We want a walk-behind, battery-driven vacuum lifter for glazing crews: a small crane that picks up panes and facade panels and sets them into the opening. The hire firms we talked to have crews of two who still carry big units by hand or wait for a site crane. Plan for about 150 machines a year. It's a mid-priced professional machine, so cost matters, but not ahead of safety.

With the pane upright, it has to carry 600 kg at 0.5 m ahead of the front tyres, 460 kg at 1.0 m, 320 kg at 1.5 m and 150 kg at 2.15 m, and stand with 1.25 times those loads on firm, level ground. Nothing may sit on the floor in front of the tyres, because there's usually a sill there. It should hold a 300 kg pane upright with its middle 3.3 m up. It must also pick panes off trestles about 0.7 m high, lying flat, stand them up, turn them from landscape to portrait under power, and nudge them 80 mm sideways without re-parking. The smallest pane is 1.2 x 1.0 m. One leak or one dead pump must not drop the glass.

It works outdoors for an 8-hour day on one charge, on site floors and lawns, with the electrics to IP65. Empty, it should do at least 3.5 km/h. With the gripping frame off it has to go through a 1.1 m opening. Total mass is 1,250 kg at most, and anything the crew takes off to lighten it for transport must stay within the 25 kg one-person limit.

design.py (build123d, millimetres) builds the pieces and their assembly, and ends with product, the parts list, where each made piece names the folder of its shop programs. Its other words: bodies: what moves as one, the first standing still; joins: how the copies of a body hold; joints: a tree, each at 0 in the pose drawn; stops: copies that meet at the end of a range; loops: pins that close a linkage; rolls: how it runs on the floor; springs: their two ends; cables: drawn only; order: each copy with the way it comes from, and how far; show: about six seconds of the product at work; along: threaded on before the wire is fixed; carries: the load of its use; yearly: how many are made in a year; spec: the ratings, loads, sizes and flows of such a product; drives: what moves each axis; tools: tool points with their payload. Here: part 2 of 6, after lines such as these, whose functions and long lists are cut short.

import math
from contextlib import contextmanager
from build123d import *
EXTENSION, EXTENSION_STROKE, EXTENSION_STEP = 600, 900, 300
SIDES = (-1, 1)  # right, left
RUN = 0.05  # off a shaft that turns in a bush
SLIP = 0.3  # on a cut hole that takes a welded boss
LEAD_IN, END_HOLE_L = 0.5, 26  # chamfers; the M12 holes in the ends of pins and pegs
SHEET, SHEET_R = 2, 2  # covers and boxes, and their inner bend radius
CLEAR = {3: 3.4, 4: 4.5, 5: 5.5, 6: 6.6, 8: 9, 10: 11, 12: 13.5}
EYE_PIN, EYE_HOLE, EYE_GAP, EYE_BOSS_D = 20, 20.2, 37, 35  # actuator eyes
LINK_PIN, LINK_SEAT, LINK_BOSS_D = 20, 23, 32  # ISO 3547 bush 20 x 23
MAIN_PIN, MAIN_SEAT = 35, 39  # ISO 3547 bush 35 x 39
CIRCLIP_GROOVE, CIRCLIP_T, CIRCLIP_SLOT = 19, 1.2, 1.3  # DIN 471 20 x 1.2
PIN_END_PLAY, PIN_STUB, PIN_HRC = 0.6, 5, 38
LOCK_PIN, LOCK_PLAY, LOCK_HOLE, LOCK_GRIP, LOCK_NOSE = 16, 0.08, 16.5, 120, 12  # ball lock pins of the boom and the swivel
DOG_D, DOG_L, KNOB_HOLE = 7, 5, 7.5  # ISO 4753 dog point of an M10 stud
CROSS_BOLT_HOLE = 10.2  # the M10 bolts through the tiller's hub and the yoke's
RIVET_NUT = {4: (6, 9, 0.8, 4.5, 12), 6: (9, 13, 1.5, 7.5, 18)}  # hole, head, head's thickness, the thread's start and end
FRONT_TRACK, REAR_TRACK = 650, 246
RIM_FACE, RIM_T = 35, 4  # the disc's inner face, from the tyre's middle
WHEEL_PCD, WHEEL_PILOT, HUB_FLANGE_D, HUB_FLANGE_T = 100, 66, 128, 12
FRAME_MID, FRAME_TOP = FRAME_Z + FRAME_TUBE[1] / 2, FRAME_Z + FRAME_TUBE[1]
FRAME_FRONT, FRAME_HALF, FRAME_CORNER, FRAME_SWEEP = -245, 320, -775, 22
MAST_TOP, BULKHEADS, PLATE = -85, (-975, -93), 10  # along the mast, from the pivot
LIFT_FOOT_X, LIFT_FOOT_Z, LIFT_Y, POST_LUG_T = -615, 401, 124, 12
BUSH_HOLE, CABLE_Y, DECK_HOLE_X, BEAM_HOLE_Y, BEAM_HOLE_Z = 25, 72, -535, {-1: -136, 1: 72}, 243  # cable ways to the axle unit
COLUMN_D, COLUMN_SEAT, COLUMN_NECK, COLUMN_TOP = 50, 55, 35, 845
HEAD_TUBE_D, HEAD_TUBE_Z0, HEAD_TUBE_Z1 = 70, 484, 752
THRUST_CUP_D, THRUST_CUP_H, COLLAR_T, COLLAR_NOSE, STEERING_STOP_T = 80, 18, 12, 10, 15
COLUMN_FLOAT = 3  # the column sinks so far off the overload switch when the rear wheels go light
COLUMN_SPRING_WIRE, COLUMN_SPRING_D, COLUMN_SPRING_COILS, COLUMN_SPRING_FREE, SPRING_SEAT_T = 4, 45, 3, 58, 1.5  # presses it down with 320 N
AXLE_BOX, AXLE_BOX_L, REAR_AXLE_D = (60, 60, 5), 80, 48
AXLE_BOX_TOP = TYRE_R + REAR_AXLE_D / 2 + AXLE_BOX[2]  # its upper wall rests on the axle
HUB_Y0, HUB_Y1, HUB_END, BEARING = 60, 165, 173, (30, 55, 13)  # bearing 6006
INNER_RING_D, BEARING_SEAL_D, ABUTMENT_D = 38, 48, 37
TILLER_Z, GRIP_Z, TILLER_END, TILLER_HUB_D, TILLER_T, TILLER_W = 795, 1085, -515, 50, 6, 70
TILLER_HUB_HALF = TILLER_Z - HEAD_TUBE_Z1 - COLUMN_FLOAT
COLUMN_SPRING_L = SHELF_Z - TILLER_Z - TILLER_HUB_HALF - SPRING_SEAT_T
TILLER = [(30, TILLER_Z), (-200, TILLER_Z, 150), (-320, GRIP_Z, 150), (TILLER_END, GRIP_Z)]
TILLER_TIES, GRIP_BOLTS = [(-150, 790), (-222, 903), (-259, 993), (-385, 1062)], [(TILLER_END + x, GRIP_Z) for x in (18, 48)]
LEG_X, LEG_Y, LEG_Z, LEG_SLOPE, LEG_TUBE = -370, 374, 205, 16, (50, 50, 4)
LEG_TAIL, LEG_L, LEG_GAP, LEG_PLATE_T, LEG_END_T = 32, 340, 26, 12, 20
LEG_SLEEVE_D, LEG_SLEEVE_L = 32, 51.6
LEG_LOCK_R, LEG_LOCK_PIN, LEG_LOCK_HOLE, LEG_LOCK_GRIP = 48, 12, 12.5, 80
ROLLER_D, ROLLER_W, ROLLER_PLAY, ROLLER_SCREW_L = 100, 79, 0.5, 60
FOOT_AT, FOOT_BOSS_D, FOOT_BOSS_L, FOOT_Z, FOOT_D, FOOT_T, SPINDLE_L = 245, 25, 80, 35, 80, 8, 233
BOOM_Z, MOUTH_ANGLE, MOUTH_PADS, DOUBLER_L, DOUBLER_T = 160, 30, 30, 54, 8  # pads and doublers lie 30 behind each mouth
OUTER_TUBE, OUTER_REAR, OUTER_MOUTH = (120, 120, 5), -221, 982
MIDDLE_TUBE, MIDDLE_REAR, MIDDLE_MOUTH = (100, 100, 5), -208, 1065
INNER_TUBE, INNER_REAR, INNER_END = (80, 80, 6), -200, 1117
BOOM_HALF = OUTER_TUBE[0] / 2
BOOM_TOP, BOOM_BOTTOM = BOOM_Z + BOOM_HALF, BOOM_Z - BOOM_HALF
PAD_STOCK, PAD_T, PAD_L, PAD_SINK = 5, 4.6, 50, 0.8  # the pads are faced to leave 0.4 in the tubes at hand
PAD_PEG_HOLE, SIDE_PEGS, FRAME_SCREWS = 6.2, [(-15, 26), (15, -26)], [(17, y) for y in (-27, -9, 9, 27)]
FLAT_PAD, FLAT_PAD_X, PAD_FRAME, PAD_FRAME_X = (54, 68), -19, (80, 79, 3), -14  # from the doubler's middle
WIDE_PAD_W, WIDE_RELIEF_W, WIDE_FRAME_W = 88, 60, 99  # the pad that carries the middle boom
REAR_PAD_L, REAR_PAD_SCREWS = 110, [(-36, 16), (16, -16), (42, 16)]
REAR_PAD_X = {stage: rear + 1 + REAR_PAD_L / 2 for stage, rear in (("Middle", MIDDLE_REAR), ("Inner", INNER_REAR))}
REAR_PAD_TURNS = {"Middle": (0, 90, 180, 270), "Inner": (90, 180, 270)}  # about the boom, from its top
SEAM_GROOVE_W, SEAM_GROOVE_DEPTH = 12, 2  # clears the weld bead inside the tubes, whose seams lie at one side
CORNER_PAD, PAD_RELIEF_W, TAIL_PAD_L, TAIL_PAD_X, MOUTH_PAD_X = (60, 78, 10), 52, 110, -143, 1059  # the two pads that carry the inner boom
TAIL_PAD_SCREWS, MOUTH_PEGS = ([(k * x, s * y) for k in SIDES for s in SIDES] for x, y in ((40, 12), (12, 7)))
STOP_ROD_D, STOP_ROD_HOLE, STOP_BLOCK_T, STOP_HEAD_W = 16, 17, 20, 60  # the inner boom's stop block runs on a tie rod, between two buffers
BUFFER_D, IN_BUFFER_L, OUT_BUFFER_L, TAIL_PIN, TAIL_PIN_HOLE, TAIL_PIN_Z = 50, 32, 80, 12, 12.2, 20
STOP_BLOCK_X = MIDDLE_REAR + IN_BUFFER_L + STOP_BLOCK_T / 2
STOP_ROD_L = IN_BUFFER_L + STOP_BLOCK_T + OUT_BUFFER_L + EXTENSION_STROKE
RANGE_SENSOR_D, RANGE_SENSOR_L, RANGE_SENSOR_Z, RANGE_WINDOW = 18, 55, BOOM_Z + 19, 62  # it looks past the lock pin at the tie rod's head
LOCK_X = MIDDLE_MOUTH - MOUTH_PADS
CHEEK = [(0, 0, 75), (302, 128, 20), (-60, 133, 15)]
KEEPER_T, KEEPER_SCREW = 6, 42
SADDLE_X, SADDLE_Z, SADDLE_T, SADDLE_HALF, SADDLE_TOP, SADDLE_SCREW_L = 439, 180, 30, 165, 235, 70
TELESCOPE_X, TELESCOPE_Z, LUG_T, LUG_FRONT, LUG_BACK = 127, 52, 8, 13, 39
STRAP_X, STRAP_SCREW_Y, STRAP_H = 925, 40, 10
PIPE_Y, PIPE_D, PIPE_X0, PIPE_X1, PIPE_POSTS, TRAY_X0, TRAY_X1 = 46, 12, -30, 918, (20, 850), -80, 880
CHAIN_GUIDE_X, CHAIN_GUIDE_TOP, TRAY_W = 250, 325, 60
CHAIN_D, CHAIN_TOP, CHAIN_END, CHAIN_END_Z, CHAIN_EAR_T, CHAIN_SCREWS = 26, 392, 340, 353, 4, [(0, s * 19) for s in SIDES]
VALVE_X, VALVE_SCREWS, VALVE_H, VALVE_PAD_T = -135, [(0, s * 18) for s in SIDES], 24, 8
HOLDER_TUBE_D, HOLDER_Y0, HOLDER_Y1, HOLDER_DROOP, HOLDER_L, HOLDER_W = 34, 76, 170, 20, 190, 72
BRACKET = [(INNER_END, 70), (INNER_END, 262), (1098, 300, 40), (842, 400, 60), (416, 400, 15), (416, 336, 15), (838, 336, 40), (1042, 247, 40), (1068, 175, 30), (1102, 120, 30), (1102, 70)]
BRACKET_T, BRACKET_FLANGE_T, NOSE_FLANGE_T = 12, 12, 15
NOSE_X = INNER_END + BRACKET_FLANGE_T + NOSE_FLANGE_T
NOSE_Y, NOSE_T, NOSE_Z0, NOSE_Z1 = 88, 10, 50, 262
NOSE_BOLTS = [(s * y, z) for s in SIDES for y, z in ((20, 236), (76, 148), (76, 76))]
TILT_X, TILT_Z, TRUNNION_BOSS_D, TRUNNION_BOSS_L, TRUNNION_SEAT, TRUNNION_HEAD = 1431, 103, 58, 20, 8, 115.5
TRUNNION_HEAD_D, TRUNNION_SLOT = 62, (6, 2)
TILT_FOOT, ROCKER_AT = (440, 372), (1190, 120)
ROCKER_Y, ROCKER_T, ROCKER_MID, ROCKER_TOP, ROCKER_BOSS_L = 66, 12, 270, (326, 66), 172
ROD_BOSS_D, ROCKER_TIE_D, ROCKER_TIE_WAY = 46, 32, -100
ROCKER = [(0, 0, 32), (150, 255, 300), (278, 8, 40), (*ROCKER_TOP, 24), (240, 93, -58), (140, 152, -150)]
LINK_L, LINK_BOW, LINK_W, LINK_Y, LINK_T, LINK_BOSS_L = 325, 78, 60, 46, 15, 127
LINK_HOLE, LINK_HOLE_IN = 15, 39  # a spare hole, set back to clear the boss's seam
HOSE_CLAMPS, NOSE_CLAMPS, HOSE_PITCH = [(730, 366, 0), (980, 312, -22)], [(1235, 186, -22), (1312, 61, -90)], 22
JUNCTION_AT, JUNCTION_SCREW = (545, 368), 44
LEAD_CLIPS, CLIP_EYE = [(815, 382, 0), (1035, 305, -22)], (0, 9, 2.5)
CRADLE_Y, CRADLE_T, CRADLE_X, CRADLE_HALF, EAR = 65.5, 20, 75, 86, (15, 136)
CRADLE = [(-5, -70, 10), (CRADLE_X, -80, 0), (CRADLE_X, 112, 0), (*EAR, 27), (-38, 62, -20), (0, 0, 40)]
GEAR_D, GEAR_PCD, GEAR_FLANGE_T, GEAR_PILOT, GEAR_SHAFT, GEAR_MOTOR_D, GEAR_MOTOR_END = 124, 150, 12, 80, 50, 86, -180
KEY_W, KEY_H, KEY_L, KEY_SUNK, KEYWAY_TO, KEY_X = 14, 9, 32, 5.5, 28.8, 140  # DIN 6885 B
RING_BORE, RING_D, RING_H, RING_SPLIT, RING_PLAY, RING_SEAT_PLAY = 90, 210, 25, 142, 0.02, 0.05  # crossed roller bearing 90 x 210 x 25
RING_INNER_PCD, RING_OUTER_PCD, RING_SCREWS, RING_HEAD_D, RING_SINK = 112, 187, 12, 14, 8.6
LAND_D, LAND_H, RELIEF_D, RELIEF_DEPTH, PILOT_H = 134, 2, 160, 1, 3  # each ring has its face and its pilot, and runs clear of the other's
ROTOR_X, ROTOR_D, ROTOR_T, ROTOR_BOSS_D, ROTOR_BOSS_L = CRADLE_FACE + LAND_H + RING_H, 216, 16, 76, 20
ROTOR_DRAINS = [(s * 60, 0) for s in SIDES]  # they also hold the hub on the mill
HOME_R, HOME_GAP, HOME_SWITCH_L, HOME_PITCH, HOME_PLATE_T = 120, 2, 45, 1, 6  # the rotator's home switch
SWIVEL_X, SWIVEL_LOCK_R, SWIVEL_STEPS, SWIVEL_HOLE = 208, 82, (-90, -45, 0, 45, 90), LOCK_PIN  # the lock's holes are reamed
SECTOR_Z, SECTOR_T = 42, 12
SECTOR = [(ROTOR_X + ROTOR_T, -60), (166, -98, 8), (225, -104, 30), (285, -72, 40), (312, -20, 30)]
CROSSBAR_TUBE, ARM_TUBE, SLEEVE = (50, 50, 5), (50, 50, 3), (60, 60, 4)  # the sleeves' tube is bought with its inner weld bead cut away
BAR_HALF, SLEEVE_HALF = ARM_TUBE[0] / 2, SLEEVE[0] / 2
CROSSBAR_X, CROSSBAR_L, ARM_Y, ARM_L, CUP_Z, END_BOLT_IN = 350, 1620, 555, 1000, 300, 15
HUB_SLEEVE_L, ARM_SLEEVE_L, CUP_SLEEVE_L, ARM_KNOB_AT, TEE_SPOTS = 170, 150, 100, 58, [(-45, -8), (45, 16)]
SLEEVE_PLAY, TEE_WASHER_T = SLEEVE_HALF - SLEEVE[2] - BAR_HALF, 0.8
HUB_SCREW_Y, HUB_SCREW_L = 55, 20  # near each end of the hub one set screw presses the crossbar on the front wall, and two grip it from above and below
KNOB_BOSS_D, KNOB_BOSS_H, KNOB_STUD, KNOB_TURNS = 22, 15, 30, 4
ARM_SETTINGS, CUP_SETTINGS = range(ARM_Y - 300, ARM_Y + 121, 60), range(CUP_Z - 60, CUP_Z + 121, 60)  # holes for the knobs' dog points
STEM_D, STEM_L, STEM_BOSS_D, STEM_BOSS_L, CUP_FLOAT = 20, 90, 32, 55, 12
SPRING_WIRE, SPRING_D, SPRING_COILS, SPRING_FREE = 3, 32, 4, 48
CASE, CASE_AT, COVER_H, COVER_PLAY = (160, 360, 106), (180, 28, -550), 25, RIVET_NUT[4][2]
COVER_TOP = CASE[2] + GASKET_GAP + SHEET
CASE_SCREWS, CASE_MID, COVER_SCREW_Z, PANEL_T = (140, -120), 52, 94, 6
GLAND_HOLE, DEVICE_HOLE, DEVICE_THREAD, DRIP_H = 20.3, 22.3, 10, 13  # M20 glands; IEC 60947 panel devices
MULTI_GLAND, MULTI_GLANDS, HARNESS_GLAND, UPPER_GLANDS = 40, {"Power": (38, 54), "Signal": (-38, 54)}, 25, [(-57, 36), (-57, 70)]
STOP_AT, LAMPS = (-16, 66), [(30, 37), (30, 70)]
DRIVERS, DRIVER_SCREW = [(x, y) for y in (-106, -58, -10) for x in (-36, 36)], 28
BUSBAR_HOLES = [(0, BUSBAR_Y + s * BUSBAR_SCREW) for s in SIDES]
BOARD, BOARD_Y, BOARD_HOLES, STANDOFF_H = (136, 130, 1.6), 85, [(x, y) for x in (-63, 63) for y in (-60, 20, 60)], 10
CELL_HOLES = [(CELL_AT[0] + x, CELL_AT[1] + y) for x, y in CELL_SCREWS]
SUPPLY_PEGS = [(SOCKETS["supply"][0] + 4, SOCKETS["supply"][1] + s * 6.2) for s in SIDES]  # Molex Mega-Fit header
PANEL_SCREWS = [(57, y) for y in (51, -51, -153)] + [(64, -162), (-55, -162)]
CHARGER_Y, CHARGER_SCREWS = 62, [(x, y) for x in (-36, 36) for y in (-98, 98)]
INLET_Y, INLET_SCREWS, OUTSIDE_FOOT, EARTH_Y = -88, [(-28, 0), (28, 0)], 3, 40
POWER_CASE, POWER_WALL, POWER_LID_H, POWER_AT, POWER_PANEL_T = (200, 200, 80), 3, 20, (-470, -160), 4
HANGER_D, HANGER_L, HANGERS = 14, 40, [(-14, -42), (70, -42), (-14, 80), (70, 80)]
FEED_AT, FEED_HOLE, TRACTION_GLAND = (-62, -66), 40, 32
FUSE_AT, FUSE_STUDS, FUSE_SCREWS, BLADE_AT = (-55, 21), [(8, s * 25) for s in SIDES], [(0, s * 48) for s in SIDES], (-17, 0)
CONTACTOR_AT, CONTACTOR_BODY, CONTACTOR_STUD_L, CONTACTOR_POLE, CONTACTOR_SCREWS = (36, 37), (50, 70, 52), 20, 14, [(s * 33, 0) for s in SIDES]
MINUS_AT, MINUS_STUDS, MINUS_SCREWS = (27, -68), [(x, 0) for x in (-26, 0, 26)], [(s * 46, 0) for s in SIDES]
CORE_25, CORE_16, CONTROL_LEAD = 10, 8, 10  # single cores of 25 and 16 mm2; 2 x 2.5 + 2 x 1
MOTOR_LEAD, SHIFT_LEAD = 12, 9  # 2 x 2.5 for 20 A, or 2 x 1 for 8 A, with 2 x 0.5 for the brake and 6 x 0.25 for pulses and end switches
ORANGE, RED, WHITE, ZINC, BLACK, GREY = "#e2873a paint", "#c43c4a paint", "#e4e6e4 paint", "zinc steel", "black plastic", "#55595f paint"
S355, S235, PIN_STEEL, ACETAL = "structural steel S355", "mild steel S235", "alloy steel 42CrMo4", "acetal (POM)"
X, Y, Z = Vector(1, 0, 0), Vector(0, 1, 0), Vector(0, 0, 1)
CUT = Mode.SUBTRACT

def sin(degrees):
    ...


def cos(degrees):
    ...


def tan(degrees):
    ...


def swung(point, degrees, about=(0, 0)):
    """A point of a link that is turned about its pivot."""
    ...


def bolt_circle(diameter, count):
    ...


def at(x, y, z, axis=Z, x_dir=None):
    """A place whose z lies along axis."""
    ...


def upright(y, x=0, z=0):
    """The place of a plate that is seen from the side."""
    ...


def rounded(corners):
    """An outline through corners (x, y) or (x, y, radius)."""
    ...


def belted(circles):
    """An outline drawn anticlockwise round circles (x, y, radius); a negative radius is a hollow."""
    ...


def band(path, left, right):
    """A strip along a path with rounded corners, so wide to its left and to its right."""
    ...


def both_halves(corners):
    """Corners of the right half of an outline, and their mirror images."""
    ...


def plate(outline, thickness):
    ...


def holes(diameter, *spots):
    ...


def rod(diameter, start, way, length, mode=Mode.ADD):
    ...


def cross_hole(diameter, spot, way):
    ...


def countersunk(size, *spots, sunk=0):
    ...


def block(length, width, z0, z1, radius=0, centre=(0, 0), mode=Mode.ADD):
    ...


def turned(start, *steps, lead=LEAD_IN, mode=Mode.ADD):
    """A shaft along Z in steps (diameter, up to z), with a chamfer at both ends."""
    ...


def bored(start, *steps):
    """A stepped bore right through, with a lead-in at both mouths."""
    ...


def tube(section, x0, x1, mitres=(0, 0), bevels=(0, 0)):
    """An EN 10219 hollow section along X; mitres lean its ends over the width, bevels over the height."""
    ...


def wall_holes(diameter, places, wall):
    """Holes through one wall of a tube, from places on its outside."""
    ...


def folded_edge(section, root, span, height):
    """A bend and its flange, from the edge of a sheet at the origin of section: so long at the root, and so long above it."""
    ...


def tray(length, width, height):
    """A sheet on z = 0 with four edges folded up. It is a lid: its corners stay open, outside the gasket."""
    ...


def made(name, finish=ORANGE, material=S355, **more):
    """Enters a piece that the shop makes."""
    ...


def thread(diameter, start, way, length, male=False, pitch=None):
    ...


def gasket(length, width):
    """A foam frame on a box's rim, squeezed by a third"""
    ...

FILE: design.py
# ================================================================ steering
@made("Steering column", ZINC)
def make_steering_column():
    with BuildPart() as column:
        turned(AXLE_BOX_TOP, (COLUMN_D - RUN, HEAD_TUBE_Z1 + COLUMN_FLOAT), (COLUMN_NECK - 0.1, COLUMN_TOP), lead=1)
        cross_hole(CROSS_BOLT_HOLE, (0, 0, TILLER_Z), Y)
    return column.part


@made("Column collar", ZINC)
def make_column_collar():
    with BuildPart() as collar:
        Cylinder(50, COLLAR_T)
        block(40, 2 * COLLAR_NOSE, -COLLAR_T / 2, COLLAR_T / 2, 2, centre=(53, 0))  # meets the steering stops
        holes(COLUMN_D + SLIP, (0, 0))
    return collar.part


@made("Axle box", ZINC)
def make_axle_box():
    with BuildPart() as box:
        tube(AXLE_BOX, -AXLE_BOX_L / 2, AXLE_BOX_L / 2)
    return box.part


@made("Rear axle", ZINC)
def make_rear_axle():
    seat, middle, seat_end, end = BEARING[0] - 0.01, AXLE_BOX_L / 2 + 7, HUB_Y1 - 1, HUB_Y1 + 30
    with BuildPart() as axle:  # on rough ground either spindle carries the whole tail
        turned(-end, (20, -seat_end), (seat, -HUB_Y0), (ABUTMENT_D, -middle), (REAR_AXLE_D, middle), (ABUTMENT_D, HUB_Y0), (seat, seat_end), (20, end), lead=1.5)
    return axle.part


@made("Rear hub", ZINC)
def make_rear_hub():
    face, seat = REAR_TRACK / 2 + RIM_FACE, BEARING[1] - 0.015  # M7 seats for bearing 6006
    with BuildPart() as hub:
        turned(HUB_Y0, (WHEEL_PILOT, face - HUB_FLANGE_T), (HUB_FLANGE_D, face), (WHEEL_PILOT, HUB_END))
        bored(HUB_Y0, (seat, HUB_Y0 + BEARING[2]), (BEARING[1] - 6, HUB_Y1 - BEARING[2]), (seat, HUB_END))
        holes(12, *[(x, y, face) for x, y in bolt_circle(WHEEL_PCD, 4)])
    return hub.part


@made("Bearing spacer", ZINC)
def make_bearing_spacer():
    length = HUB_Y1 - HUB_Y0 - 2 * BEARING[2]
    with BuildPart() as spacer:
        turned(0, (ABUTMENT_D, length))
        bored(0, (BEARING[0] + 0.4, length))
    return spacer.part


@made("Tiller hub")
def make_tiller_hub():
    half = TILLER_HUB_HALF
    with BuildPart() as hub:
        turned(-half, (HEAD_TUBE_D - 6, 4 - half), (TILLER_HUB_D, half))
        bored(-half, (COLUMN_NECK, half))
        cross_hole(CROSS_BOLT_HOLE, (0, 0, 0), Y)
    return hub.part


@made("Column spring", "stainless steel", "stainless steel 304")
def make_column_spring():
    with BuildPart() as spring:  # frees the overload switch while the rear wheels still carry 900 N
        rod(COLUMN_SPRING_D, (0, 0, 0), Z, COLUMN_SPRING_L)
        holes(COLUMN_SPRING_D - 2 * COLUMN_SPRING_WIRE, (0, 0))
    return spring.part


@made("Tiller plate")
def make_tiller_plate():
    with BuildPart() as arm:
        plate(band(TILLER, TILLER_W / 2, TILLER_W / 2), TILLER_T)
        holes(CLEAR[10], (0, TILLER_Z))
        holes(CLEAR[8], *GRIP_BOLTS)
    return arm.part


@made("Tiller tie")
def make_tiller_tie():
    with BuildPart() as tie:
        Cylinder(10, TILLER_HUB_D)
    return tie.part


# ================================================================ support legs
def leg_plate(height):
    """The outline of a leg's bracket, whose underside lies so far above the leg's middle."""
    root = (FRAME_HALF - LEG_Y - height * sin(LEG_SLOPE)) / cos(LEG_SLOPE)
    return rounded([(root, -90), (0, -68, 20), (66, -68, 58), (66, 44, 8), (root, 80)])


@made("Upper leg plate")
def make_upper_leg_plate():
    with BuildPart() as bracket:
        plate(leg_plate(LEG_GAP), LEG_PLATE_T)
        holes(LINK_PIN, (0, 0))
        holes(LEG_LOCK_HOLE, (LEG_LOCK_R, 0), (0, -LEG_LOCK_R))
    return bracket.part


@made("Lower leg plate")
def make_lower_leg_plate():
    with BuildPart() as bracket:
        plate(leg_plate(-LEG_GAP - LEG_PLATE_T), LEG_PLATE_T)
        holes(LINK_PIN, (0, 0))
        holes(LEG_LOCK_HOLE, (LEG_LOCK_R, 0), (0, -LEG_LOCK_R))
    return bracket.part


@made("Leg stop")
def make_leg_stop():
    with BuildPart() as stop:
        Box(20, 2 * LEG_GAP, PLATE)
    return stop.part


@made("Leg")
def make_leg():
    with BuildPart() as leg:
        tube(LEG_TUBE, -LEG_TAIL, LEG_L, bevels=(0, -LEG_SLOPE))
        holes(LEG_SLEEVE_D, (0, 0))
        holes(LEG_LOCK_HOLE, (LEG_LOCK_R, 0))
        cross_hole(FOOT_BOSS_D, (FOOT_AT, 0, 0), Vector(-sin(LEG_SLOPE), 0, cos(LEG_SLOPE)))
    return leg.part


@made("Leg sleeve")
def make_leg_sleeve():
    with BuildPart() as liner:  # welded flush into both walls, it spreads the pin's load
        turned(-LEG_SLEEVE_L / 2, (LEG_SLEEVE_D - 0.2, LEG_SLEEVE_L / 2), lead=2)
        bored(-LEG_SLEEVE_L / 2, (EYE_HOLE, LEG_SLEEVE_L / 2))
    return liner.part


@made("Leg end")
def make_leg_end():
    with BuildPart() as end:
        block(LEG_TUBE[0] + 4, LEG_TUBE[1] + 4, 0, LEG_END_T, 8)
        holes(16, (0, 0))
    return end.part


@made("Foot boss", threads=[thread(16, (0, 0, 0), Z, FOOT_BOSS_L / 2)])
def make_foot_boss():
    with BuildPart() as boss:
        turned(-FOOT_BOSS_L / 2, (FOOT_BOSS_D - 0.2, FOOT_BOSS_L / 2))
        holes(16, (0, 0))
        rod(17, (0, 0, 0), -Z, FOOT_BOSS_L / 2, CUT)
    return boss.part


@made("Foot plate", ZINC)
def make_foot_plate():
    with BuildPart() as foot:
        rod(FOOT_D, (0, 0, 0), Z, FOOT_T)
    return foot.part


@made("Leg roller", "white plastic", ACETAL)
def make_leg_roller():
    with BuildPart() as roller:
        turned(0, (ROLLER_D, ROLLER_W / 2 - 2), (ROLLER_D - 12, ROLLER_W / 2 + 2), (ROLLER_D, ROLLER_W), lead=4)
        bored(0, (STEM_D + 0.3, ROLLER_SCREW_L - 2 * ROLLER_PLAY), (32, ROLLER_W))
    return roller.part


# ================================================================ boom
def front_pads(section, mouth, out):
    """Places of the two side pads and the two flat pads in a tube's mouth, so far from its axis."""
    middle = mouth - MOUTH_PADS
    return [upright(s * out, middle) for s in SIDES], [Pos(middle - s * round(section[1] / 2 * tan(MOUTH_ANGLE)), 0, s * out) for s in SIDES]


def pad_screws(section, mouth, out, levels=SIDES):
    """Places of the screws that peg the side pads, and of those that hold the frames of the lower (-1) and the upper pad."""
    sides, flats = front_pads(section, mouth, out)
    return ([at(pad.position.X + x, s * out, z, s * Y) for s, pad in zip(SIDES, sides) for x, z in SIDE_PEGS]
            + [at(pad.position.X + x, y, s * out, s * Z) for s, pad in zip(SIDES, flats) if s in levels for x, y in FRAME_SCREWS])


def rear_pads(stage, out, spots=((0, 0),)):
    return [Rot(turn, 0, 0) * Pos(REAR_PAD_X[stage] + x, y, out) for turn in REAR_PAD_TURNS[stage] for x, y in spots]


@made("Outer boom")
def make_outer_boom():
    with BuildPart() as boom:
        tube(OUTER_TUBE, OUTER_REAR, OUTER_MOUTH, bevels=(0, -MOUTH_ANGLE))
        wall_holes(CLEAR[6], pad_screws(OUTER_TUBE, OUTER_MOUTH, BOOM_HALF), OUTER_TUBE[2])
        wall_holes(5, [(STRAP_X, s * STRAP_SCREW_Y, -BOOM_HALF) for s in SIDES], OUTER_TUBE[2])
    return boom.part


def slanted(length, half):
    """The outline of a plate on a tube's side that leans like the mouth."""
    return rounded([(k * length / 2 - z * tan(MOUTH_ANGLE), z, 3) for k, z in ((-1, -half), (1, -half), (1, half), (-1, half))])


def flat_width(section):
    return section[0] - 4 * section[2]


def side_doubler(section):
    """Doublers stiffen a mouth, and carry the threads of the screws that peg its pads."""
    with BuildPart() as doubler:
        plate(slanted(DOUBLER_L, flat_width(section) / 2), DOUBLER_T)
        holes(6, *SIDE_PEGS)
    return doubler.part


def flat_doubler(section):
    with BuildPart() as doubler:
        block(DOUBLER_L, flat_width(section), -DOUBLER_T / 2, DOUBLER_T / 2, 3)
        holes(CLEAR[6], *FRAME_SCREWS)
    return doubler.part


@made("Outer side doubler")
def make_outer_side_doubler():
    return side_doubler(OUTER_TUBE)


@made("Outer flat doubler")
def make_outer_flat_doubler():
    return flat_doubler(OUTER_TUBE)


@made("Valve pad")
def make_valve_pad():
    with BuildPart() as pad:
        block(44, 60, 0, VALVE_PAD_T, 4)
        holes(6, *VALVE_SCREWS)
    return pad.part


@made("Outer cap")
def make_outer_cap():
    with BuildPart() as cap:
        block(OUTER_TUBE[0] - 4, OUTER_TUBE[1] - 4, 0, 5, 9)
    return cap.part


@made("Cheek")
def make_cheek():
    with BuildPart() as cheek:
        plate(belted(CHEEK), PLATE)
        holes(MAIN_PIN + SLIP, (0, 0))
        holes(EYE_PIN, (TELESCOPE_X, TELESCOPE_Z))
        holes(8, (0, KEEPER_SCREW))
    return cheek.part


def eye_boss(inner, outside=EYE_BOSS_D):
    """A boss that reaches from a plate, so far off the middle, to an actuator's eye."""
    with BuildPart() as boss:
        turned(EYE_GAP / 2, (outside, inner))
        bored(EYE_GAP / 2, (EYE_HOLE, inner))
    return boss.part


@made("Cheek boss")
def make_cheek_boss():
    return eye_boss(BOOM_HALF)


@made("Lift saddle")
def make_lift_saddle():
    inner, outer, wall, roof, toe = LIFT_Y - EYE_GAP / 2 - 1, LIFT_Y + EYE_GAP / 2 + 1, BOOM_HALF + 0.5, SADDLE_Z + 27, SADDLE_Z - 18
    half = [(wall, BOOM_TOP), (wall, BOOM_BOTTOM), (wall + 10, BOOM_BOTTOM), (inner, toe), (inner, roof, 5), (outer, roof, 5), (outer, toe), (SADDLE_HALF, toe), (SADDLE_HALF, roof + 3), (outer - 4, SADDLE_TOP)]
    with BuildPart() as saddle:  # its legs are welded into the tube's lower corners, so that they pull on its bottom wall
        plate(rounded(both_halves(half)), SADDLE_T)
        for s in SIDES:
            rod(EYE_PIN, (s * SADDLE_HALF, SADDLE_Z, 0), -s * X, SADDLE_SCREW_L, CUT)
            with Locations(at(s * (SADDLE_HALF - SADDLE_SCREW_L), SADDLE_Z, 0, -s * X)):
                Cone(EYE_PIN / 2 - 0.25, 0, 0.3 * (EYE_PIN - 0.5), align=(Align.CENTER, Align.CENTER, Align.MIN), mode=CUT)  # the drill's point
            rod(16, (s * SADDLE_HALF, SADDLE_Z, 0), -s * X, SADDLE_HALF - wall, CUT)
    return saddle.part


@made("Chain guide")
def make_chain_guide():
    inner, outer = TRAY_W / 2 + 0.5, PIPE_Y - PIPE_D / 2 - 0.5
    with BuildPart() as guide:  # carries the tray; the chain's loop rolls through between its two horns
        plate(rounded(both_halves([(outer, BOOM_TOP), (outer, CHAIN_GUIDE_TOP, 4), (inner, CHAIN_GUIDE_TOP, 4), (inner, SADDLE_TOP, 3)])), PLATE)
    return guide.part


@made("Pipe post")
def make_pipe_post():
    with BuildPart() as post:
        Box(2 * PIPE_Y + 8, SADDLE_TOP - BOOM_TOP, PLATE)
        for _, y in CHAIN_SCREWS:
            cross_hole(4, (y, 0, 0), Y)
    return post.part


@made("Vacuum pipe", material=S235)
def make_vacuum_pipe():
    with BuildPart() as pipe:
        rod(PIPE_D, (0, 0, 0), Z, PIPE_X1 - PIPE_X0)
        holes(PIPE_D - 4, (0, 0))
    return pipe.part


def channel(width, height, length):
    """A folded channel along Z, open toward +Y."""
    outer = SHEET + SHEET_R
    with BuildPart() as folded:
        extrude(band([(-width / 2, height), (-width / 2, 0, outer), (width / 2, 0, outer), (width / 2, height)], SHEET, 0), length, dir=Z)
    return folded.part


@made("Chain tray", material=S235)
def make_chain_tray():
    with BuildPart() as trough:
        add(channel(TRAY_W, 16, TRAY_X1 - TRAY_X0))
        for _, y in CHAIN_SCREWS:
            cross_hole(CLEAR[4], (y, 0, PIPE_POSTS[1] - TRAY_X0), Y)
    return trough.part


@made("Middle boom")
def make_middle_boom():
    half, wall = MIDDLE_TUBE[0] / 2, MIDDLE_TUBE[2]
    with BuildPart() as boom:
        tube(MIDDLE_TUBE, MIDDLE_REAR, MIDDLE_MOUTH, bevels=(0, -MOUTH_ANGLE))
        wall_holes(CLEAR[6], pad_screws(MIDDLE_TUBE, MIDDLE_MOUTH, half, [1]), wall)
        wall_holes(CLEAR[6], [(MOUTH_PAD_X + x, y, -half) for x, y in MOUTH_PEGS], wall)
        wall_holes(4, rear_pads("Middle", half, REAR_PAD_SCREWS), wall)
        cross_hole(LOCK_HOLE, (LOCK_X, 0, 0), Y)
    return boom.part


@made("Middle side doubler")
def make_middle_side_doubler():
    with BuildPart() as doubler:
        add(side_doubler(MIDDLE_TUBE))
        holes(LOCK_HOLE, (0, 0))
    return doubler.part


@made("Middle flat doubler")
def make_middle_flat_doubler():
    return flat_doubler(MIDDLE_TUBE)


@made("Lug doubler")
def make_lug_doubler():
    middle = front_pads(MIDDLE_TUBE, MIDDLE_MOUTH, 0)[1][0].position.X
    with BuildPart() as doubler:  # backs the mouth pad, holds its pegs, and carries the lugs
        block(DOUBLER_L, flat_width(MIDDLE_TUBE), -DOUBLER_T / 2, DOUBLER_T / 2, 3)
        holes(6, *[(MOUTH_PAD_X - middle + x, y) for x, y in MOUTH_PEGS])
    return doubler.part


@made("Middle cap")
def make_middle_cap():
    with BuildPart() as cap:  # anchors the tie rod
        block(MIDDLE_TUBE[0] - 4, MIDDLE_TUBE[1] - 4, 0, PLATE, 9)
        countersunk(10, (0, 0, PLATE))
        holes(12, (0, -32))  # vent and drain
    return cap.part


@made("Middle lug")
def make_middle_lug():
    top = BOOM_Z - MIDDLE_TUBE[1] / 2 - DOUBLER_T - TELESCOPE_Z
    with BuildPart() as lug:  # its waist clears the end of the actuator's tube
        plate(belted([(0, 0, 20), (LUG_FRONT, top, 0), (-LUG_BACK, top, 0), (6 - LUG_BACK, top - 10, 6), (-LUG_BACK, 16, -16)]), LUG_T)
        holes(EYE_PIN, (0, 0))
    return lug.part


@made("Inner boom")
def make_inner_boom():
    with BuildPart() as boom:
        tube(INNER_TUBE, INNER_REAR, INNER_END)
        wall_holes(4, rear_pads("Inner", INNER_TUBE[0] / 2, REAR_PAD_SCREWS), INNER_TUBE[2])
        wall_holes(4, [(TAIL_PAD_X + x, y, INNER_TUBE[1] / 2) for x, y in TAIL_PAD_SCREWS], INNER_TUBE[2])
        for s in SIDES:
            cross_hole(TAIL_PIN_HOLE, (STOP_BLOCK_X, 0, s * TAIL_PIN_Z), Y)
        for out in range(0, EXTENSION_STROKE + 1, EXTENSION_STEP):
            cross_hole(LOCK_HOLE, (LOCK_X - out, 0, 0), Y)
    return boom.part


@made("Tail pin", ZINC, PIN_STEEL)
def make_tail_pin():
    half = INNER_TUBE[0] / 2 - SLIP
    with BuildPart() as pin:  # two hold the stop block; the rear pads at both sides keep them in
        turned(-half, (TAIL_PIN, half))
    return pin.part


@made("Boom stop", ZINC)
def make_boom_stop():
    width, _, wall = INNER_TUBE
    with BuildPart() as stop:  # pinned in the inner boom's tail, with a buffer on each face
        block(width - 2 * wall - 3, width - 2 * wall - 1, -STOP_BLOCK_T / 2, STOP_BLOCK_T / 2, wall)
        holes(STOP_ROD_HOLE, (0, 0))
        for s in SIDES:
            cross_hole(TAIL_PIN_HOLE, (0, s * TAIL_PIN_Z, 0), X)
    return stop.part


@made("Stop rod", ZINC)
def make_stop_rod():
    with BuildPart() as tie:  # bears 43 kN; a buffer gives 17 at its full stroke
        rod(STOP_ROD_D, (0, 0, 0), Z, STOP_ROD_L + PLATE + 6)
        rod(10, (0, 0, 0), Z, END_HOLE_L, CUT)
    return tie.part


@made("Stop head", ZINC)
def make_stop_head():
    with BuildPart() as head:  # square, so that the rod can't turn in the tube while its screw is drawn tight
        block(STOP_HEAD_W, STOP_HEAD_W, 0, PLATE, 6)
        holes(STOP_ROD_D + SLIP, (0, 0))
    return head.part


def corner_pad(size=CORNER_PAD, section=INNER_TUBE, radius=0):
    """Flat against the larger tube, and hollowed to the smaller one's corners. Its middle is left for the caller to relieve, so that the load passes from web to web"""
    length, width, height = size
    with BuildPart() as pad:
        block(length, width, -height, 0, radius)
        with BuildSketch(Plane.YZ):
            with Locations((0, -PAD_T - section[1] / 2)):
                RectangleRounded(*section[:2], 2 * section[2])
        extrude(amount=length, both=True, mode=CUT)
    return pad.part


@made("Tail pad", BLACK, ACETAL)
def make_tail_pad():
    with BuildPart() as pad:  # 25 kN at most: 9 MPa on its two lands, about 224 MPa in the middle boom's wall
        add(corner_pad((TAIL_PAD_L, *CORNER_PAD[1:])))
        block(TAIL_PAD_L, PAD_RELIEF_W, -PAD_SINK, 0, mode=CUT)
        countersunk(4, *[(x, y, -PAD_SINK) for x, y in TAIL_PAD_SCREWS])
    return pad.part


@made("Mouth pad", BLACK, ACETAL)
def make_mouth_pad():
    with BuildPart() as pad:  # 30 kN at most: 19 MPa on its two lands, 220 MPa in the inner boom
        add(corner_pad())
        block(CORNER_PAD[0], PAD_RELIEF_W, -PAD_T, PAD_SINK - PAD_T, mode=CUT)
        holes(PAD_PEG_HOLE, *MOUTH_PEGS)
    return pad.part


@made("Wide pad", BLACK, ACETAL)
def make_wide_pad():
    with BuildPart() as pad:  # lies in the outer boom's mouth, under the middle boom's webs
        add(corner_pad((FLAT_PAD[0], WIDE_PAD_W, PAD_STOCK), MIDDLE_TUBE, 3))
        block(FLAT_PAD[0], WIDE_RELIEF_W, -PAD_T, PAD_SINK - PAD_T, mode=CUT)
    return pad.part


@made("Side pad", BLACK, ACETAL)
def make_side_pad():
    with BuildPart() as pad:
        plate(slanted(PAD_L, 38), PAD_T)
        holes(PAD_PEG_HOLE, *SIDE_PEGS)
        holes(LOCK_PIN + 2, (0, 0))
    return pad.part


@made("Flat pad", BLACK, ACETAL)
def make_flat_pad():
    with BuildPart() as pad:
        block(*FLAT_PAD, 0, PAD_T, 3)
    return pad.part


def pad_frame(width, pad_width):
    length, _, thickness = PAD_FRAME
    with BuildPart() as frame:  # screwed to the tube's wall, it takes the pad's drag on the whole edge
        block(length, width, 0, thickness, 3, centre=(PAD_FRAME_X, 0))
        block(FLAT_PAD[0] + SLIP, pad_width + SLIP, 0, thickness, 3, centre=(FLAT_PAD_X, 0), mode=CUT)
        holes(6, *FRAME_SCREWS)
    return frame.part


@made("Pad frame", ZINC)
def make_pad_frame():
    return pad_frame(PAD_FRAME[1], FLAT_PAD[1])


@made("Wide pad frame", ZINC)
def make_wide_pad_frame():
    return pad_frame(WIDE_FRAME_W, WIDE_PAD_W)


def rear_pad(section):
    with BuildPart() as pad:
        block(REAR_PAD_L, flat_width(section) - 2, 0, PAD_T, 3)
        block(REAR_PAD_L, SEAM_GROOVE_W, PAD_T - SEAM_GROOVE_DEPTH, PAD_T, mode=CUT)
        countersunk(4, *[(x, y, PAD_T) for x, y in REAR_PAD_SCREWS], sunk=PAD_SINK)
    return pad.part


@made("Middle rear pad", BLACK, ACETAL)
def make_middle_rear_pad():
    return rear_pad(MIDDLE_TUBE)


@made("Inner rear pad", BLACK, ACETAL)
def make_inner_rear_pad():
    return rear_pad(INNER_TUBE)


@made("Actuator strap", ZINC, S235)
def make_actuator_strap():
    depth = BOOM_BOTTOM - TELESCOPE_Z + 25.5
    with BuildPart() as strap:
        plate(rounded(both_halves([(31, -depth - 8, 16), (31, -STRAP_H, 2), (50, -STRAP_H, 2), (50, 0), (23.5, 0), (23.5, -depth, 8)])), 20)
        for s in SIDES:
            cross_hole(CLEAR[5], (s * STRAP_SCREW_Y, 0, 0), Y)
    return strap.part


@made("Main pin", ZINC, PIN_STEEL)
def make_main_pin():
    half = BOOM_HALF + PLATE
    with BuildPart() as pin:
        turned(-half, (MAIN_PIN - RUN, half), lead=1)
        for s in SIDES:
            rod(12, (0, 0, s * half), -s * Z, END_HOLE_L, CUT)
    return pin.part


@made("Pin keeper")
def make_pin_keeper():
    with BuildPart() as keeper:
        plate(belted([(0, 0, 28), (0, KEEPER_SCREW, 14)]), KEEPER_T)
        holes(CLEAR[12], (0, 0))
        holes(CLEAR[8], (0, KEEPER_SCREW))
    return keeper.part


@made("Holder arm", material=S235)
def make_holder_arm():
    with BuildPart() as arm:
        rod(HOLDER_TUBE_D, (0, 0, 0), Z, HOLDER_Y1 - HOLDER_Y0)
        holes(HOLDER_TUBE_D - 5, (0, 0))
    return arm.part


@made("Pendant holder", material=S235)
def make_pendant_holder():
    return channel(HOLDER_W, 32, HOLDER_L)


# ================================================================ tilt bracket, nose and linkage
def clamp_spots(clamps):
    return [clamp[:2] for clamp in clamps]


@made("Bracket plate")
def make_bracket_plate():
    with BuildPart() as bracket:
        plate(rounded(BRACKET), BRACKET_T)
        holes(EYE_PIN, TILT_FOOT)
    return bracket.part


@made("Hose bracket plate")
def make_hose_bracket_plate():
    with BuildPart() as bracket:
        add(make_bracket_plate())
        holes(6, *clamp_spots(HOSE_CLAMPS))
        holes(4, *[(JUNCTION_AT[0] + s * JUNCTION_SCREW, JUNCTION_AT[1]) for s in SIDES], *clamp_spots(LEAD_CLIPS))
    return bracket.part


@made("Chain anchor")
def make_chain_anchor():
    with BuildPart() as anchor:
        plate(rounded([(20, -INNER_TUBE[0] / 2), (20, INNER_TUBE[0] / 2), (0, INNER_TUBE[0] / 2), (-90, 26, 6), (-90, -26, 6), (0, -INNER_TUBE[0] / 2)]), 4)
        holes(4, *[(CHAIN_END - BRACKET[5][0], y) for _, y in CHAIN_SCREWS])
    return anchor.part


@made("Bracket boss")
def make_bracket_boss():
    return eye_boss(INNER_TUBE[0] / 2)


def nose_flange(thickness, hole):
    """A flange of the nose joint, with two gaps for the rocker."""
    edge, inner, outer, floor = NOSE_Y + NOSE_T + 4, ROCKER_Y - 3, ROCKER_Y + ROCKER_T + 3, 164
    with BuildPart() as flange:
        plate(rounded(both_halves([(edge, NOSE_Z0, 4), (edge, NOSE_Z1, 4), (outer, NOSE_Z1), (outer, floor, 4), (inner, floor, 4), (inner, NOSE_Z1)])), thickness)
        holes(hole, *NOSE_BOLTS)
    return flange.part


@made("Bracket flange")
def make_bracket_flange():
    with BuildPart() as flange:
        add(nose_flange(BRACKET_FLANGE_T, CLEAR[12]))
        block(RANGE_WINDOW, RANGE_WINDOW, -BRACKET_FLANGE_T, BRACKET_FLANGE_T, 8, centre=(0, BOOM_Z), mode=CUT)
    return flange.part


@made("Nose flange", threads=[thread(RANGE_SENSOR_D, (0, RANGE_SENSOR_Z, -NOSE_FLANGE_T / 2), Z, NOSE_FLANGE_T, pitch=HOME_PITCH)])
def make_nose_flange():
    with BuildPart() as flange:
        add(nose_flange(NOSE_FLANGE_T, 12))
        holes(RANGE_SENSOR_D, (0, RANGE_SENSOR_Z))
    return flange.part

@made("Nose plate")
def make_nose_plate():
    with BuildPart() as nose:
        plate(belted([(NOSE_X, NOSE_Z0, 0), (TILT_X, TILT_Z, TILT_Z - NOSE_Z0), (NOSE_X, NOSE_Z1, 0)]), NOSE_T)
        holes(TRUNNION_BOSS_D + SLIP, (TILT_X, TILT_Z))
        holes(LINK_PIN, ROCKER_AT)
    return nose.part


@made("Hose nose plate")
def make_hose_nose_plate():
    with BuildPart() as nose:
        add(make_nose_plate())
        holes(6, *clamp_spots(NOSE_CLAMPS))
    return nose.part


@made("Trunnion boss")
def make_trunnion_boss():
    with BuildPart() as boss:
        turned(0, (TRUNNION_BOSS_D, NOSE_T), (76, TRUNNION_BOSS_L))
        bored(0, (MAIN_SEAT, TRUNNION_BOSS_L))
    return boss.part


@made("Trunnion", ZINC, PIN_STEEL)
def make_trunnion():
    foot, face, head = CRADLE_Y + CRADLE_T - TRUNNION_SEAT, NOSE_Y + TRUNNION_BOSS_L + 1.5, TRUNNION_HEAD
    with BuildPart() as stub:
        turned(foot, (MAIN_PIN - RUN, face), (TRUNNION_HEAD_D, head), lead=1)
        bored(foot, (CLEAR[12], head))
        countersunk(12, (0, 0, head))
        block(TRUNNION_SLOT[0], TRUNNION_HEAD_D + 2, head - TRUNNION_SLOT[1], head, mode=CUT)  # a key holds it here while its screw is drawn tight
    return stub.part


@made("Rocker plate", ZINC)
def make_rocker_plate():
    with BuildPart() as rocker:
        plate(belted(ROCKER), ROCKER_T)
        holes(LINK_BOSS_D + SLIP, (0, 0))
        holes(LINK_PIN, (ROCKER_MID, 0))
        holes(EYE_PIN, ROCKER_TOP)
    return rocker.part


def bush_boss(length):
    with BuildPart() as boss:
        turned(-length / 2, (LINK_BOSS_D, length / 2))
        bored(-length / 2, (LINK_SEAT, length / 2))
    return boss.part


@made("Rocker hub", ZINC)
def make_rocker_hub():
    return bush_boss(ROCKER_BOSS_L)


@made("Rocker boss", ZINC)
def make_rocker_boss():
    return eye_boss(ROCKER_Y, ROD_BOSS_D)


@made("Rocker tie", ZINC)
def make_rocker_tie():
    with BuildPart() as tie:  # bridges the two bosses ahead of the rod's eye, and takes the bending off its pin
        Cylinder(ROCKER_TIE_D / 2, 2 * ROCKER_Y)
    return tie.part


@made("Link plate", ZINC)
def make_link_plate():
    with BuildPart() as link:
        with BuildSketch():
            with BuildLine(mode=Mode.PRIVATE):
                bow = ThreePointArc((0, 0), (LINK_L / 2, LINK_BOW), (LINK_L, 0))
            SlotArc(bow, LINK_W)
        extrude(amount=LINK_T / 2, both=True)
        holes(LINK_BOSS_D + SLIP, (0, 0), (LINK_L, 0))
        holes(LINK_HOLE, bow @ (1 - LINK_HOLE_IN / bow.length))
    return link.part


@made("Link boss", ZINC)
def make_link_boss():
    return bush_boss(LINK_BOSS_L)


# Hardened and ground pins with a circlip at each end: diameter, and the width that it passes through.
PINS = {
    "Shift pin": (EYE_PIN, EYE_GAP + 2 * PLATE),
    "Cheek pin": (EYE_PIN, 2 * (BOOM_HALF + PLATE)),
    "Telescope pin": (EYE_PIN, EYE_GAP + 2 * LUG_T),
    "Bracket pin": (EYE_PIN, INNER_TUBE[0] + 2 * BRACKET_T),
    "Rod pin": (EYE_PIN, 2 * (ROCKER_Y + ROCKER_T)),
    "Rocker pin": (LINK_PIN, 2 * (NOSE_Y + NOSE_T)),
    "Link pin": (LINK_PIN, 2 * (ROCKER_Y + ROCKER_T)),
    "Ear pin": (LINK_PIN, 2 * (CRADLE_Y + CRADLE_T)),
    "Swivel pin": (LINK_PIN, 2 * (SECTOR_Z + SECTOR_T)),
    "Leg pin": (LINK_PIN, 2 * (LEG_GAP + LEG_PLATE_T)),
}


def grooved_pin(diameter, grip):
    groove, slot = CIRCLIP_GROOVE, CIRCLIP_SLOT
    shank, seat, end = diameter - RUN, grip / 2 + PIN_END_PLAY, grip / 2 + PIN_STUB
    with BuildPart() as pin:
        turned(-end, (shank, -seat - slot), (groove, -seat), (shank, seat), (groove, seat + slot), (shank, end), lead=1)
    return pin.part


@made("Shift pin", ZINC, PIN_STEEL)
def make_shift_pin():
    return grooved_pin(*PINS["Shift pin"])


@made("Cheek pin", ZINC, PIN_STEEL)
def make_cheek_pin():
    return grooved_pin(*PINS["Cheek pin"])


@made("Telescope pin", ZINC, PIN_STEEL)
def make_telescope_pin():
    return grooved_pin(*PINS["Telescope pin"])


@made("Bracket pin", ZINC, PIN_STEEL)
def make_bracket_pin():
    return grooved_pin(*PINS["Bracket pin"])


@made("Rod pin", ZINC, PIN_STEEL)
def make_rod_pin():
    return grooved_pin(*PINS["Rod pin"])


@made("Rocker pin", ZINC, PIN_STEEL)
def make_rocker_pin():
    return grooved_pin(*PINS["Rocker pin"])


@made("Link pin", ZINC, PIN_STEEL)
def make_link_pin():
    return grooved_pin(*PINS["Link pin"])


@made("Ear pin", ZINC, PIN_STEEL)
def make_ear_pin():
    return grooved_pin(*PINS["Ear pin"])


@made("Swivel pin", ZINC, PIN_STEEL)
def make_swivel_pin():
    return grooved_pin(*PINS["Swivel pin"])


@made("Leg pin", ZINC, PIN_STEEL)
def make_leg_pin():
    return grooved_pin(*PINS["Leg pin"])


# ================================================================ head
@made("Cradle side", ZINC)
def make_cradle_side():
    with BuildPart() as side:
        plate(belted(CRADLE), CRADLE_T)
        holes(LINK_PIN, EAR)
        holes(12, (0, 0))
        rod(MAIN_PIN, (0, 0, CRADLE_T / 2), -Z, TRUNNION_SEAT, CUT)
    return side.part


@made("Left cradle side", ZINC)
def make_left_cradle_side():
    with BuildPart() as side:
        add(make_cradle_side())
        mirror(about=Plane.XY, mode=Mode.REPLACE)
    return side.part


@made("Cradle front", ZINC)
def make_cradle_front():
    with BuildPart() as front:
        block(2 * (CRADLE_Y + CRADLE_T), 2 * CRADLE_HALF, 0, CRADLE_T, 6)
        rod(LAND_D, (0, 0, 0), -Z, LAND_H)
        rod(RING_BORE - RING_PLAY, (0, 0, 0), -Z, LAND_H + PILOT_H)
        holes(GEAR_PILOT, (0, 0))
        holes(8, *bolt_circle(GEAR_PCD, 4))
        with Locations(*[(x, y, CRADLE_T) for x, y in bolt_circle(RING_INNER_PCD, RING_SCREWS)]):
            CounterBoreHole(CLEAR[8] / 2, RING_HEAD_D / 2, RING_SINK)
    return front.part


@made("Home tab", ZINC, threads=[thread(12, (0, 0, -HOME_PLATE_T / 2), Z, HOME_PLATE_T, pitch=HOME_PITCH)])
def make_home_tab():
    root = CRADLE_HALF - HOME_R
    with BuildPart() as tab:
        plate(belted([(root, -16, 0), (0, 0, 13), (root, 16, 0)]), HOME_PLATE_T)
        holes(12, (0, 0))
    return tab.part


@made("Home flag", ZINC)
def make_home_flag():
    with BuildPart() as flag:  # stands before the home switch when the crossbar is level
        block(24, 20, 0, HOME_PLATE_T, 2, centre=(HOME_R - 4, 0))
        holes(ROTOR_D, (0, 0))
    return flag.part


def rotator_blank(stock):
    """The hub as turned, with stock on the ring's face and rim; they are finished after the sector plates are welded on."""
    with BuildPart() as blank:
        turned(-PILOT_H, (ROTOR_D, ROTOR_T), (ROTOR_BOSS_D, ROTOR_T + ROTOR_BOSS_L))
        rod(RING_D + RING_SEAT_PLAY - 2 * stock, (0, 0, -stock), -Z, PILOT_H, CUT)
        rod(RELIEF_D, (0, 0, RELIEF_DEPTH), -Z, PILOT_H, CUT)
        bored(RELIEF_DEPTH, (GEAR_SHAFT, ROTOR_T + ROTOR_BOSS_L))
    return blank.part


@made("Rotator hub", ZINC)
def make_rotator_hub():
    with BuildPart() as hub:
        add(rotator_blank(0))
        block(KEYWAY_TO, KEY_W, 0, ROTOR_T + ROTOR_BOSS_L, centre=(KEYWAY_TO / 2, 0), mode=CUT)
        holes(8, *bolt_circle(RING_OUTER_PCD, RING_SCREWS))
        holes(CLEAR[6], *ROTOR_DRAINS)
    return hub.part


@made("Sector plate", ZINC)
def make_sector_plate():
    with BuildPart() as sector:
        plate(rounded(SECTOR + [(c[0], -c[1], *c[2:]) for c in reversed(SECTOR)]), SECTOR_T)
        holes(LINK_PIN, (SWIVEL_X, 0))
        holes(SWIVEL_HOLE, *[swung((SWIVEL_LOCK_R, 0), step, (SWIVEL_X, 0)) for step in SWIVEL_STEPS])
    return sector.part


@made("Tongue plate", ZINC)
def make_tongue_plate():
    front, half, waist = CROSSBAR_X + 16, HUB_SLEEVE_L / 2 - 8, SWIVEL_X + SWIVEL_LOCK_R
    with BuildPart() as tongue:
        plate(belted([(SWIVEL_X, 0, 35), (waist, -65, -20), (front - 36, 6 - half, 6), (front, -half, 0), (front, half, 0), (front - 36, half - 6, 6), (waist, 65, -20)]), PLATE)
        holes(LINK_BOSS_D + SLIP, (SWIVEL_X, 0))
        holes(SWIVEL_HOLE, (waist, 0))
        holes(10, *[(CROSSBAR_X, s * HUB_SCREW_Y) for s in SIDES])
        holes(CROSS_BOLT_HOLE, (CROSSBAR_X, 0))
    return tongue.part


@made("Swivel boss", ZINC)
def make_swivel_boss():
    return bush_boss(2 * (SLEEVE_HALF + PLATE))


# ================================================================ yoke
def sleeve(length, knob_at=0):
    with BuildPart() as slider:
        tube(SLEEVE, -length / 2, length / 2)
        wall_holes(CLEAR[10], [(knob_at, 0, SLEEVE_HALF)], SLEEVE[2])
    return slider.part


@made("Hub sleeve", ZINC)
def make_hub_sleeve():
    with BuildPart() as hub:
        tube(SLEEVE, -HUB_SLEEVE_L / 2, HUB_SLEEVE_L / 2)
        holes(CROSS_BOLT_HOLE, (0, SLEEVE_PLAY))
        holes(CLEAR[10], *[(s * HUB_SCREW_Y, SLEEVE_PLAY) for s in SIDES])
        wall_holes(CLEAR[10], [at(s * HUB_SCREW_Y, -SLEEVE_HALF, 0, Y) for s in SIDES], SLEEVE[2])
        wall_holes(4, [at(-y, SLEEVE_HALF, z, Y) for y, z in TEE_SPOTS], SLEEVE[2])
    return hub.part


@made("Arm sleeve", ZINC)
def make_arm_sleeve():
    return sleeve(ARM_SLEEVE_L, ARM_KNOB_AT)


@made("Cup sleeve", ZINC)
def make_cup_sleeve():
    return sleeve(CUP_SLEEVE_L)


@made("Knob boss", ZINC, threads=[thread(10, (0, 0, 0), Z, KNOB_BOSS_H)])
def make_knob_boss():
    with BuildPart() as boss:
        rod(KNOB_BOSS_D, (0, 0, 0), Z, KNOB_BOSS_H)
        holes(10, (0, 0))
    return boss.part


def yoke_bar(section, length):
    with BuildPart() as bar:
        tube(section, -length / 2, length / 2)
        holes(CLEAR[8], *[(s * (length / 2 - END_BOLT_IN), 0) for s in SIDES])
    return bar.part


@made("Crossbar", ZINC)
def make_crossbar():
    with BuildPart() as bar:
        add(yoke_bar(CROSSBAR_TUBE, CROSSBAR_L))
        holes(CROSS_BOLT_HOLE, (0, 0))  # a bolt through the hub carries it when it stands upright
        wall_holes(KNOB_HOLE, [(s * (y - ARM_KNOB_AT), 0, BAR_HALF) for s in SIDES for y in ARM_SETTINGS], CROSSBAR_TUBE[2])
    return bar.part


@made("Cup arm", ZINC)
def make_cup_arm():
    with BuildPart() as bar:
        add(yoke_bar(ARM_TUBE, ARM_L))
        wall_holes(KNOB_HOLE, [at(s * z, BAR_HALF, 0, Y) for s in SIDES for z in CUP_SETTINGS], ARM_TUBE[2])
    return bar.part


@made("Stem boss", ZINC)
def make_stem_boss():
    with BuildPart() as boss:
        turned(0, (STEM_BOSS_D, STEM_BOSS_L), (SPRING_D - 2 * SPRING_WIRE - 1, STEM_L - CUP_FLOAT))  # its nose stops the cup before the spring is solid
        bored(0, (STEM_D + 0.2, STEM_L - CUP_FLOAT))
    return boss.part


@made("Cup spring", "stainless steel", "stainless steel 304")
def make_cup_spring():
    with BuildPart() as spring:
        rod(SPRING_D, (0, 0, 0), Z, STEM_L - STEM_BOSS_L)
        holes(SPRING_D - 2 * SPRING_WIRE, (0, 0))
    return spring.part


# ================================================================ equipment box
def ringed(middle, diameter, circle, others):
    """A seal with one hole in its middle, and the others on a circle."""
    return {middle: (diameter, (0, 0)), **{name: (size, spot) for (name, size), spot in zip(others.items(), bolt_circle(circle, len(others)))}}


GLANDS = [at(x, CASE[1] / 2, z, Y) for x, z in UPPER_GLANDS]
MULTI_PLACES = {kind: at(x, -CASE[1] / 2, z, -Y) for kind, (x, z) in MULTI_GLANDS.items()}
INSERTS = {  # each cable has its own hole in a multiple gland's seal: diameter and place
    "Power": {"right lift": (MOTOR_LEAD, (5, 7)), "left lift": (MOTOR_LEAD, (5, -7)), "shift": (SHIFT_LEAD, (-10, 0)), "drives plus": (CORE_16, (-6.5, 9.5)), "drives minus": (CORE_16, (-6.5, -9.5))},
    "Signal": ringed("control", CONTROL_LEAD, 23, {"bus": 4, "right pump": 7, "right load": 4, "pendant": 7, "sensors": 8, "charging": 7, "left pump": 7, "left load": 4}),
    "Feed": ringed("bus", 4, 20, {"plus": CORE_25, "control": CONTROL_LEAD, "drives plus": CORE_16, "drives minus": CORE_16, "minus": CORE_25}),
    "Traction": {"plus": (CORE_25, (5.5, 0)), "minus": (CORE_25, (-5.5, 0)), "bus": (4, (0, -7))},
}
STOP_PLACE = at(STOP_AT[0], CASE[1] / 2, STOP_AT[1], Y)
LAMP_PLACES = [at(CASE[0] / 2, y, z, X) for y, z in LAMPS]
BUZZER_PLACE, METER_PLACE = (at(CASE[0] / 2, y, CASE_MID, X) for y in CASE_SCREWS)  # their holes let a driver reach the box's screws
OUTSIDE_SCREWS = [(x, CHARGER_Y + y) for x, y in CHARGER_SCREWS] + [(x, INLET_Y + y) for x, y in INLET_SCREWS]
MODULE_SCREWS = [(x + s * DRIVER_SCREW, y) for x, y in DRIVERS for s in SIDES]


@made("Box rail")
def make_box_rail():
    with BuildPart() as rail:
        block(100, 30, 0, PLATE, 3)
        holes(8, (CASE_AT[1] - CASE_MID, 0))
        holes(6, (EARTH_Y, 0))
    return rail.part


@made("Equipment box", WHITE, S235)
def make_equipment_box():
    length = CASE[1] - 2 * SHEET
    with BuildPart() as box:
        with Locations(upright(length / 2)):
            add(channel(CASE[0], CASE[2], length))
        wall_holes(DEVICE_HOLE, [BUZZER_PLACE, METER_PLACE, *LAMP_PLACES], SHEET)
        wall_holes(CLEAR[8], [at(-CASE[0] / 2, y, CASE_MID, X) for y in CASE_SCREWS], SHEET)
        holes(CLEAR[5], *OUTSIDE_SCREWS)
        holes(CLEAR[4], *PANEL_SCREWS)
    return box.part


def box_end(*openings):
    """An end of the equipment box, welded tight all round; openings: diameter and places."""
    with BuildPart() as end:
        plate(rounded(both_halves([(CASE[0] / 2, 0, SHEET + SHEET_R), (CASE[0] / 2, CASE[2])])), SHEET)
        holes(RIVET_NUT[4][0], (0, COVER_SCREW_Z))
        for diameter, spots in openings:
            holes(diameter, *spots)
    return end.part


@made("Lower box end", WHITE, S235)
def make_lower_box_end():
    return box_end((MULTI_GLAND + SLIP, MULTI_GLANDS.values()))


@made("Upper box end", WHITE, S235)
def make_upper_box_end():
    with BuildPart() as roof:
        add(box_end((GLAND_HOLE, UPPER_GLANDS[:1]), (HARNESS_GLAND + SLIP, UPPER_GLANDS[1:]), (DEVICE_HOLE, [STOP_AT])))
        for middle, way, edge in (((CASE[0] / 2, (COVER_TOP - COVER_H) / 2), X, COVER_TOP - COVER_H), ((0, 0), -Y, CASE[0])):  # drip edges over the buzzer and the charger
            length = edge - 2 * (SHEET + SHEET_R)
            folded_edge(Plane((*middle, -SHEET / 2), way, way.cross(Z)), length, length, DRIP_H)
    return roof.part


@made("Equipment cover", WHITE, S235)
def make_equipment_cover():
    length, width = CASE[0] + 2 * (SHEET + COVER_PLAY), CASE[1] + 2 * (SHEET + COVER_PLAY)
    with BuildPart() as cover:
        tray(length, width, COVER_H)
        cross_hole(CLEAR[4], (0, 0, COVER_TOP - COVER_SCREW_Z), Y)
    return cover.part


@made("Cover gasket", "black rubber", "foam")
def make_cover_gasket():
    return gasket(*CASE[:2])


@made("Mounting panel", ZINC, S235)
def make_mounting_panel():
    with BuildPart() as panel:
        block(CASE[0] - 12, CASE[1] - 24, 0, PANEL_T, 5)
        for s in SIDES:  # notches pass the cover's rivet nuts
            block(14, 12, 0, PANEL_T, 3, centre=(0, s * (CASE[1] / 2 - 12)), mode=CUT)
        block(BOARD[0] - 36, BOARD[1] - 10, 0, PANEL_T, 8, centre=(0, BOARD_Y + 2), mode=CUT)  # a window under the board saves weight
        holes(5, *OUTSIDE_SCREWS)
        holes(4, *MODULE_SCREWS, *PANEL_SCREWS)
        holes(3, *[(x, BOARD_Y + y) for x, y in BOARD_HOLES], *BUSBAR_HOLES)
    return panel.part


@made("Logic board", "green", "FR4")
def make_logic_board():
    with BuildPart() as board:
        block(BOARD[0], BOARD[1], 0, BOARD[2])
        holes(3.2, *BOARD_HOLES)
        holes(2.6, *CELL_HOLES)
        holes(3, *SUPPLY_PEGS)
    return board.part


# ================================================================ power box
POWER_GLANDS = {"Feed": at(*FEED_AT, 0, -Z), "Traction": at(POWER_CASE[0] / 2, POWER_AT[1] - BEAM_HOLE_Y[-1], FRAME_TOP - HANGER_L - BEAM_HOLE_Z, X)}


@made("Box hanger")
def make_box_hanger():
    with BuildPart() as hanger:
        rod(HANGER_D, (0, 0, 0), -Z, HANGER_L)
        rod(6, (0, 0, 0), -Z, 16, CUT)
    return hanger.part


def power_screws():
    return [(u + x, v + y) for (u, v), spots in ((FUSE_AT, FUSE_SCREWS), (CONTACTOR_AT, CONTACTOR_SCREWS), (MINUS_AT, MINUS_SCREWS)) for x, y in spots]
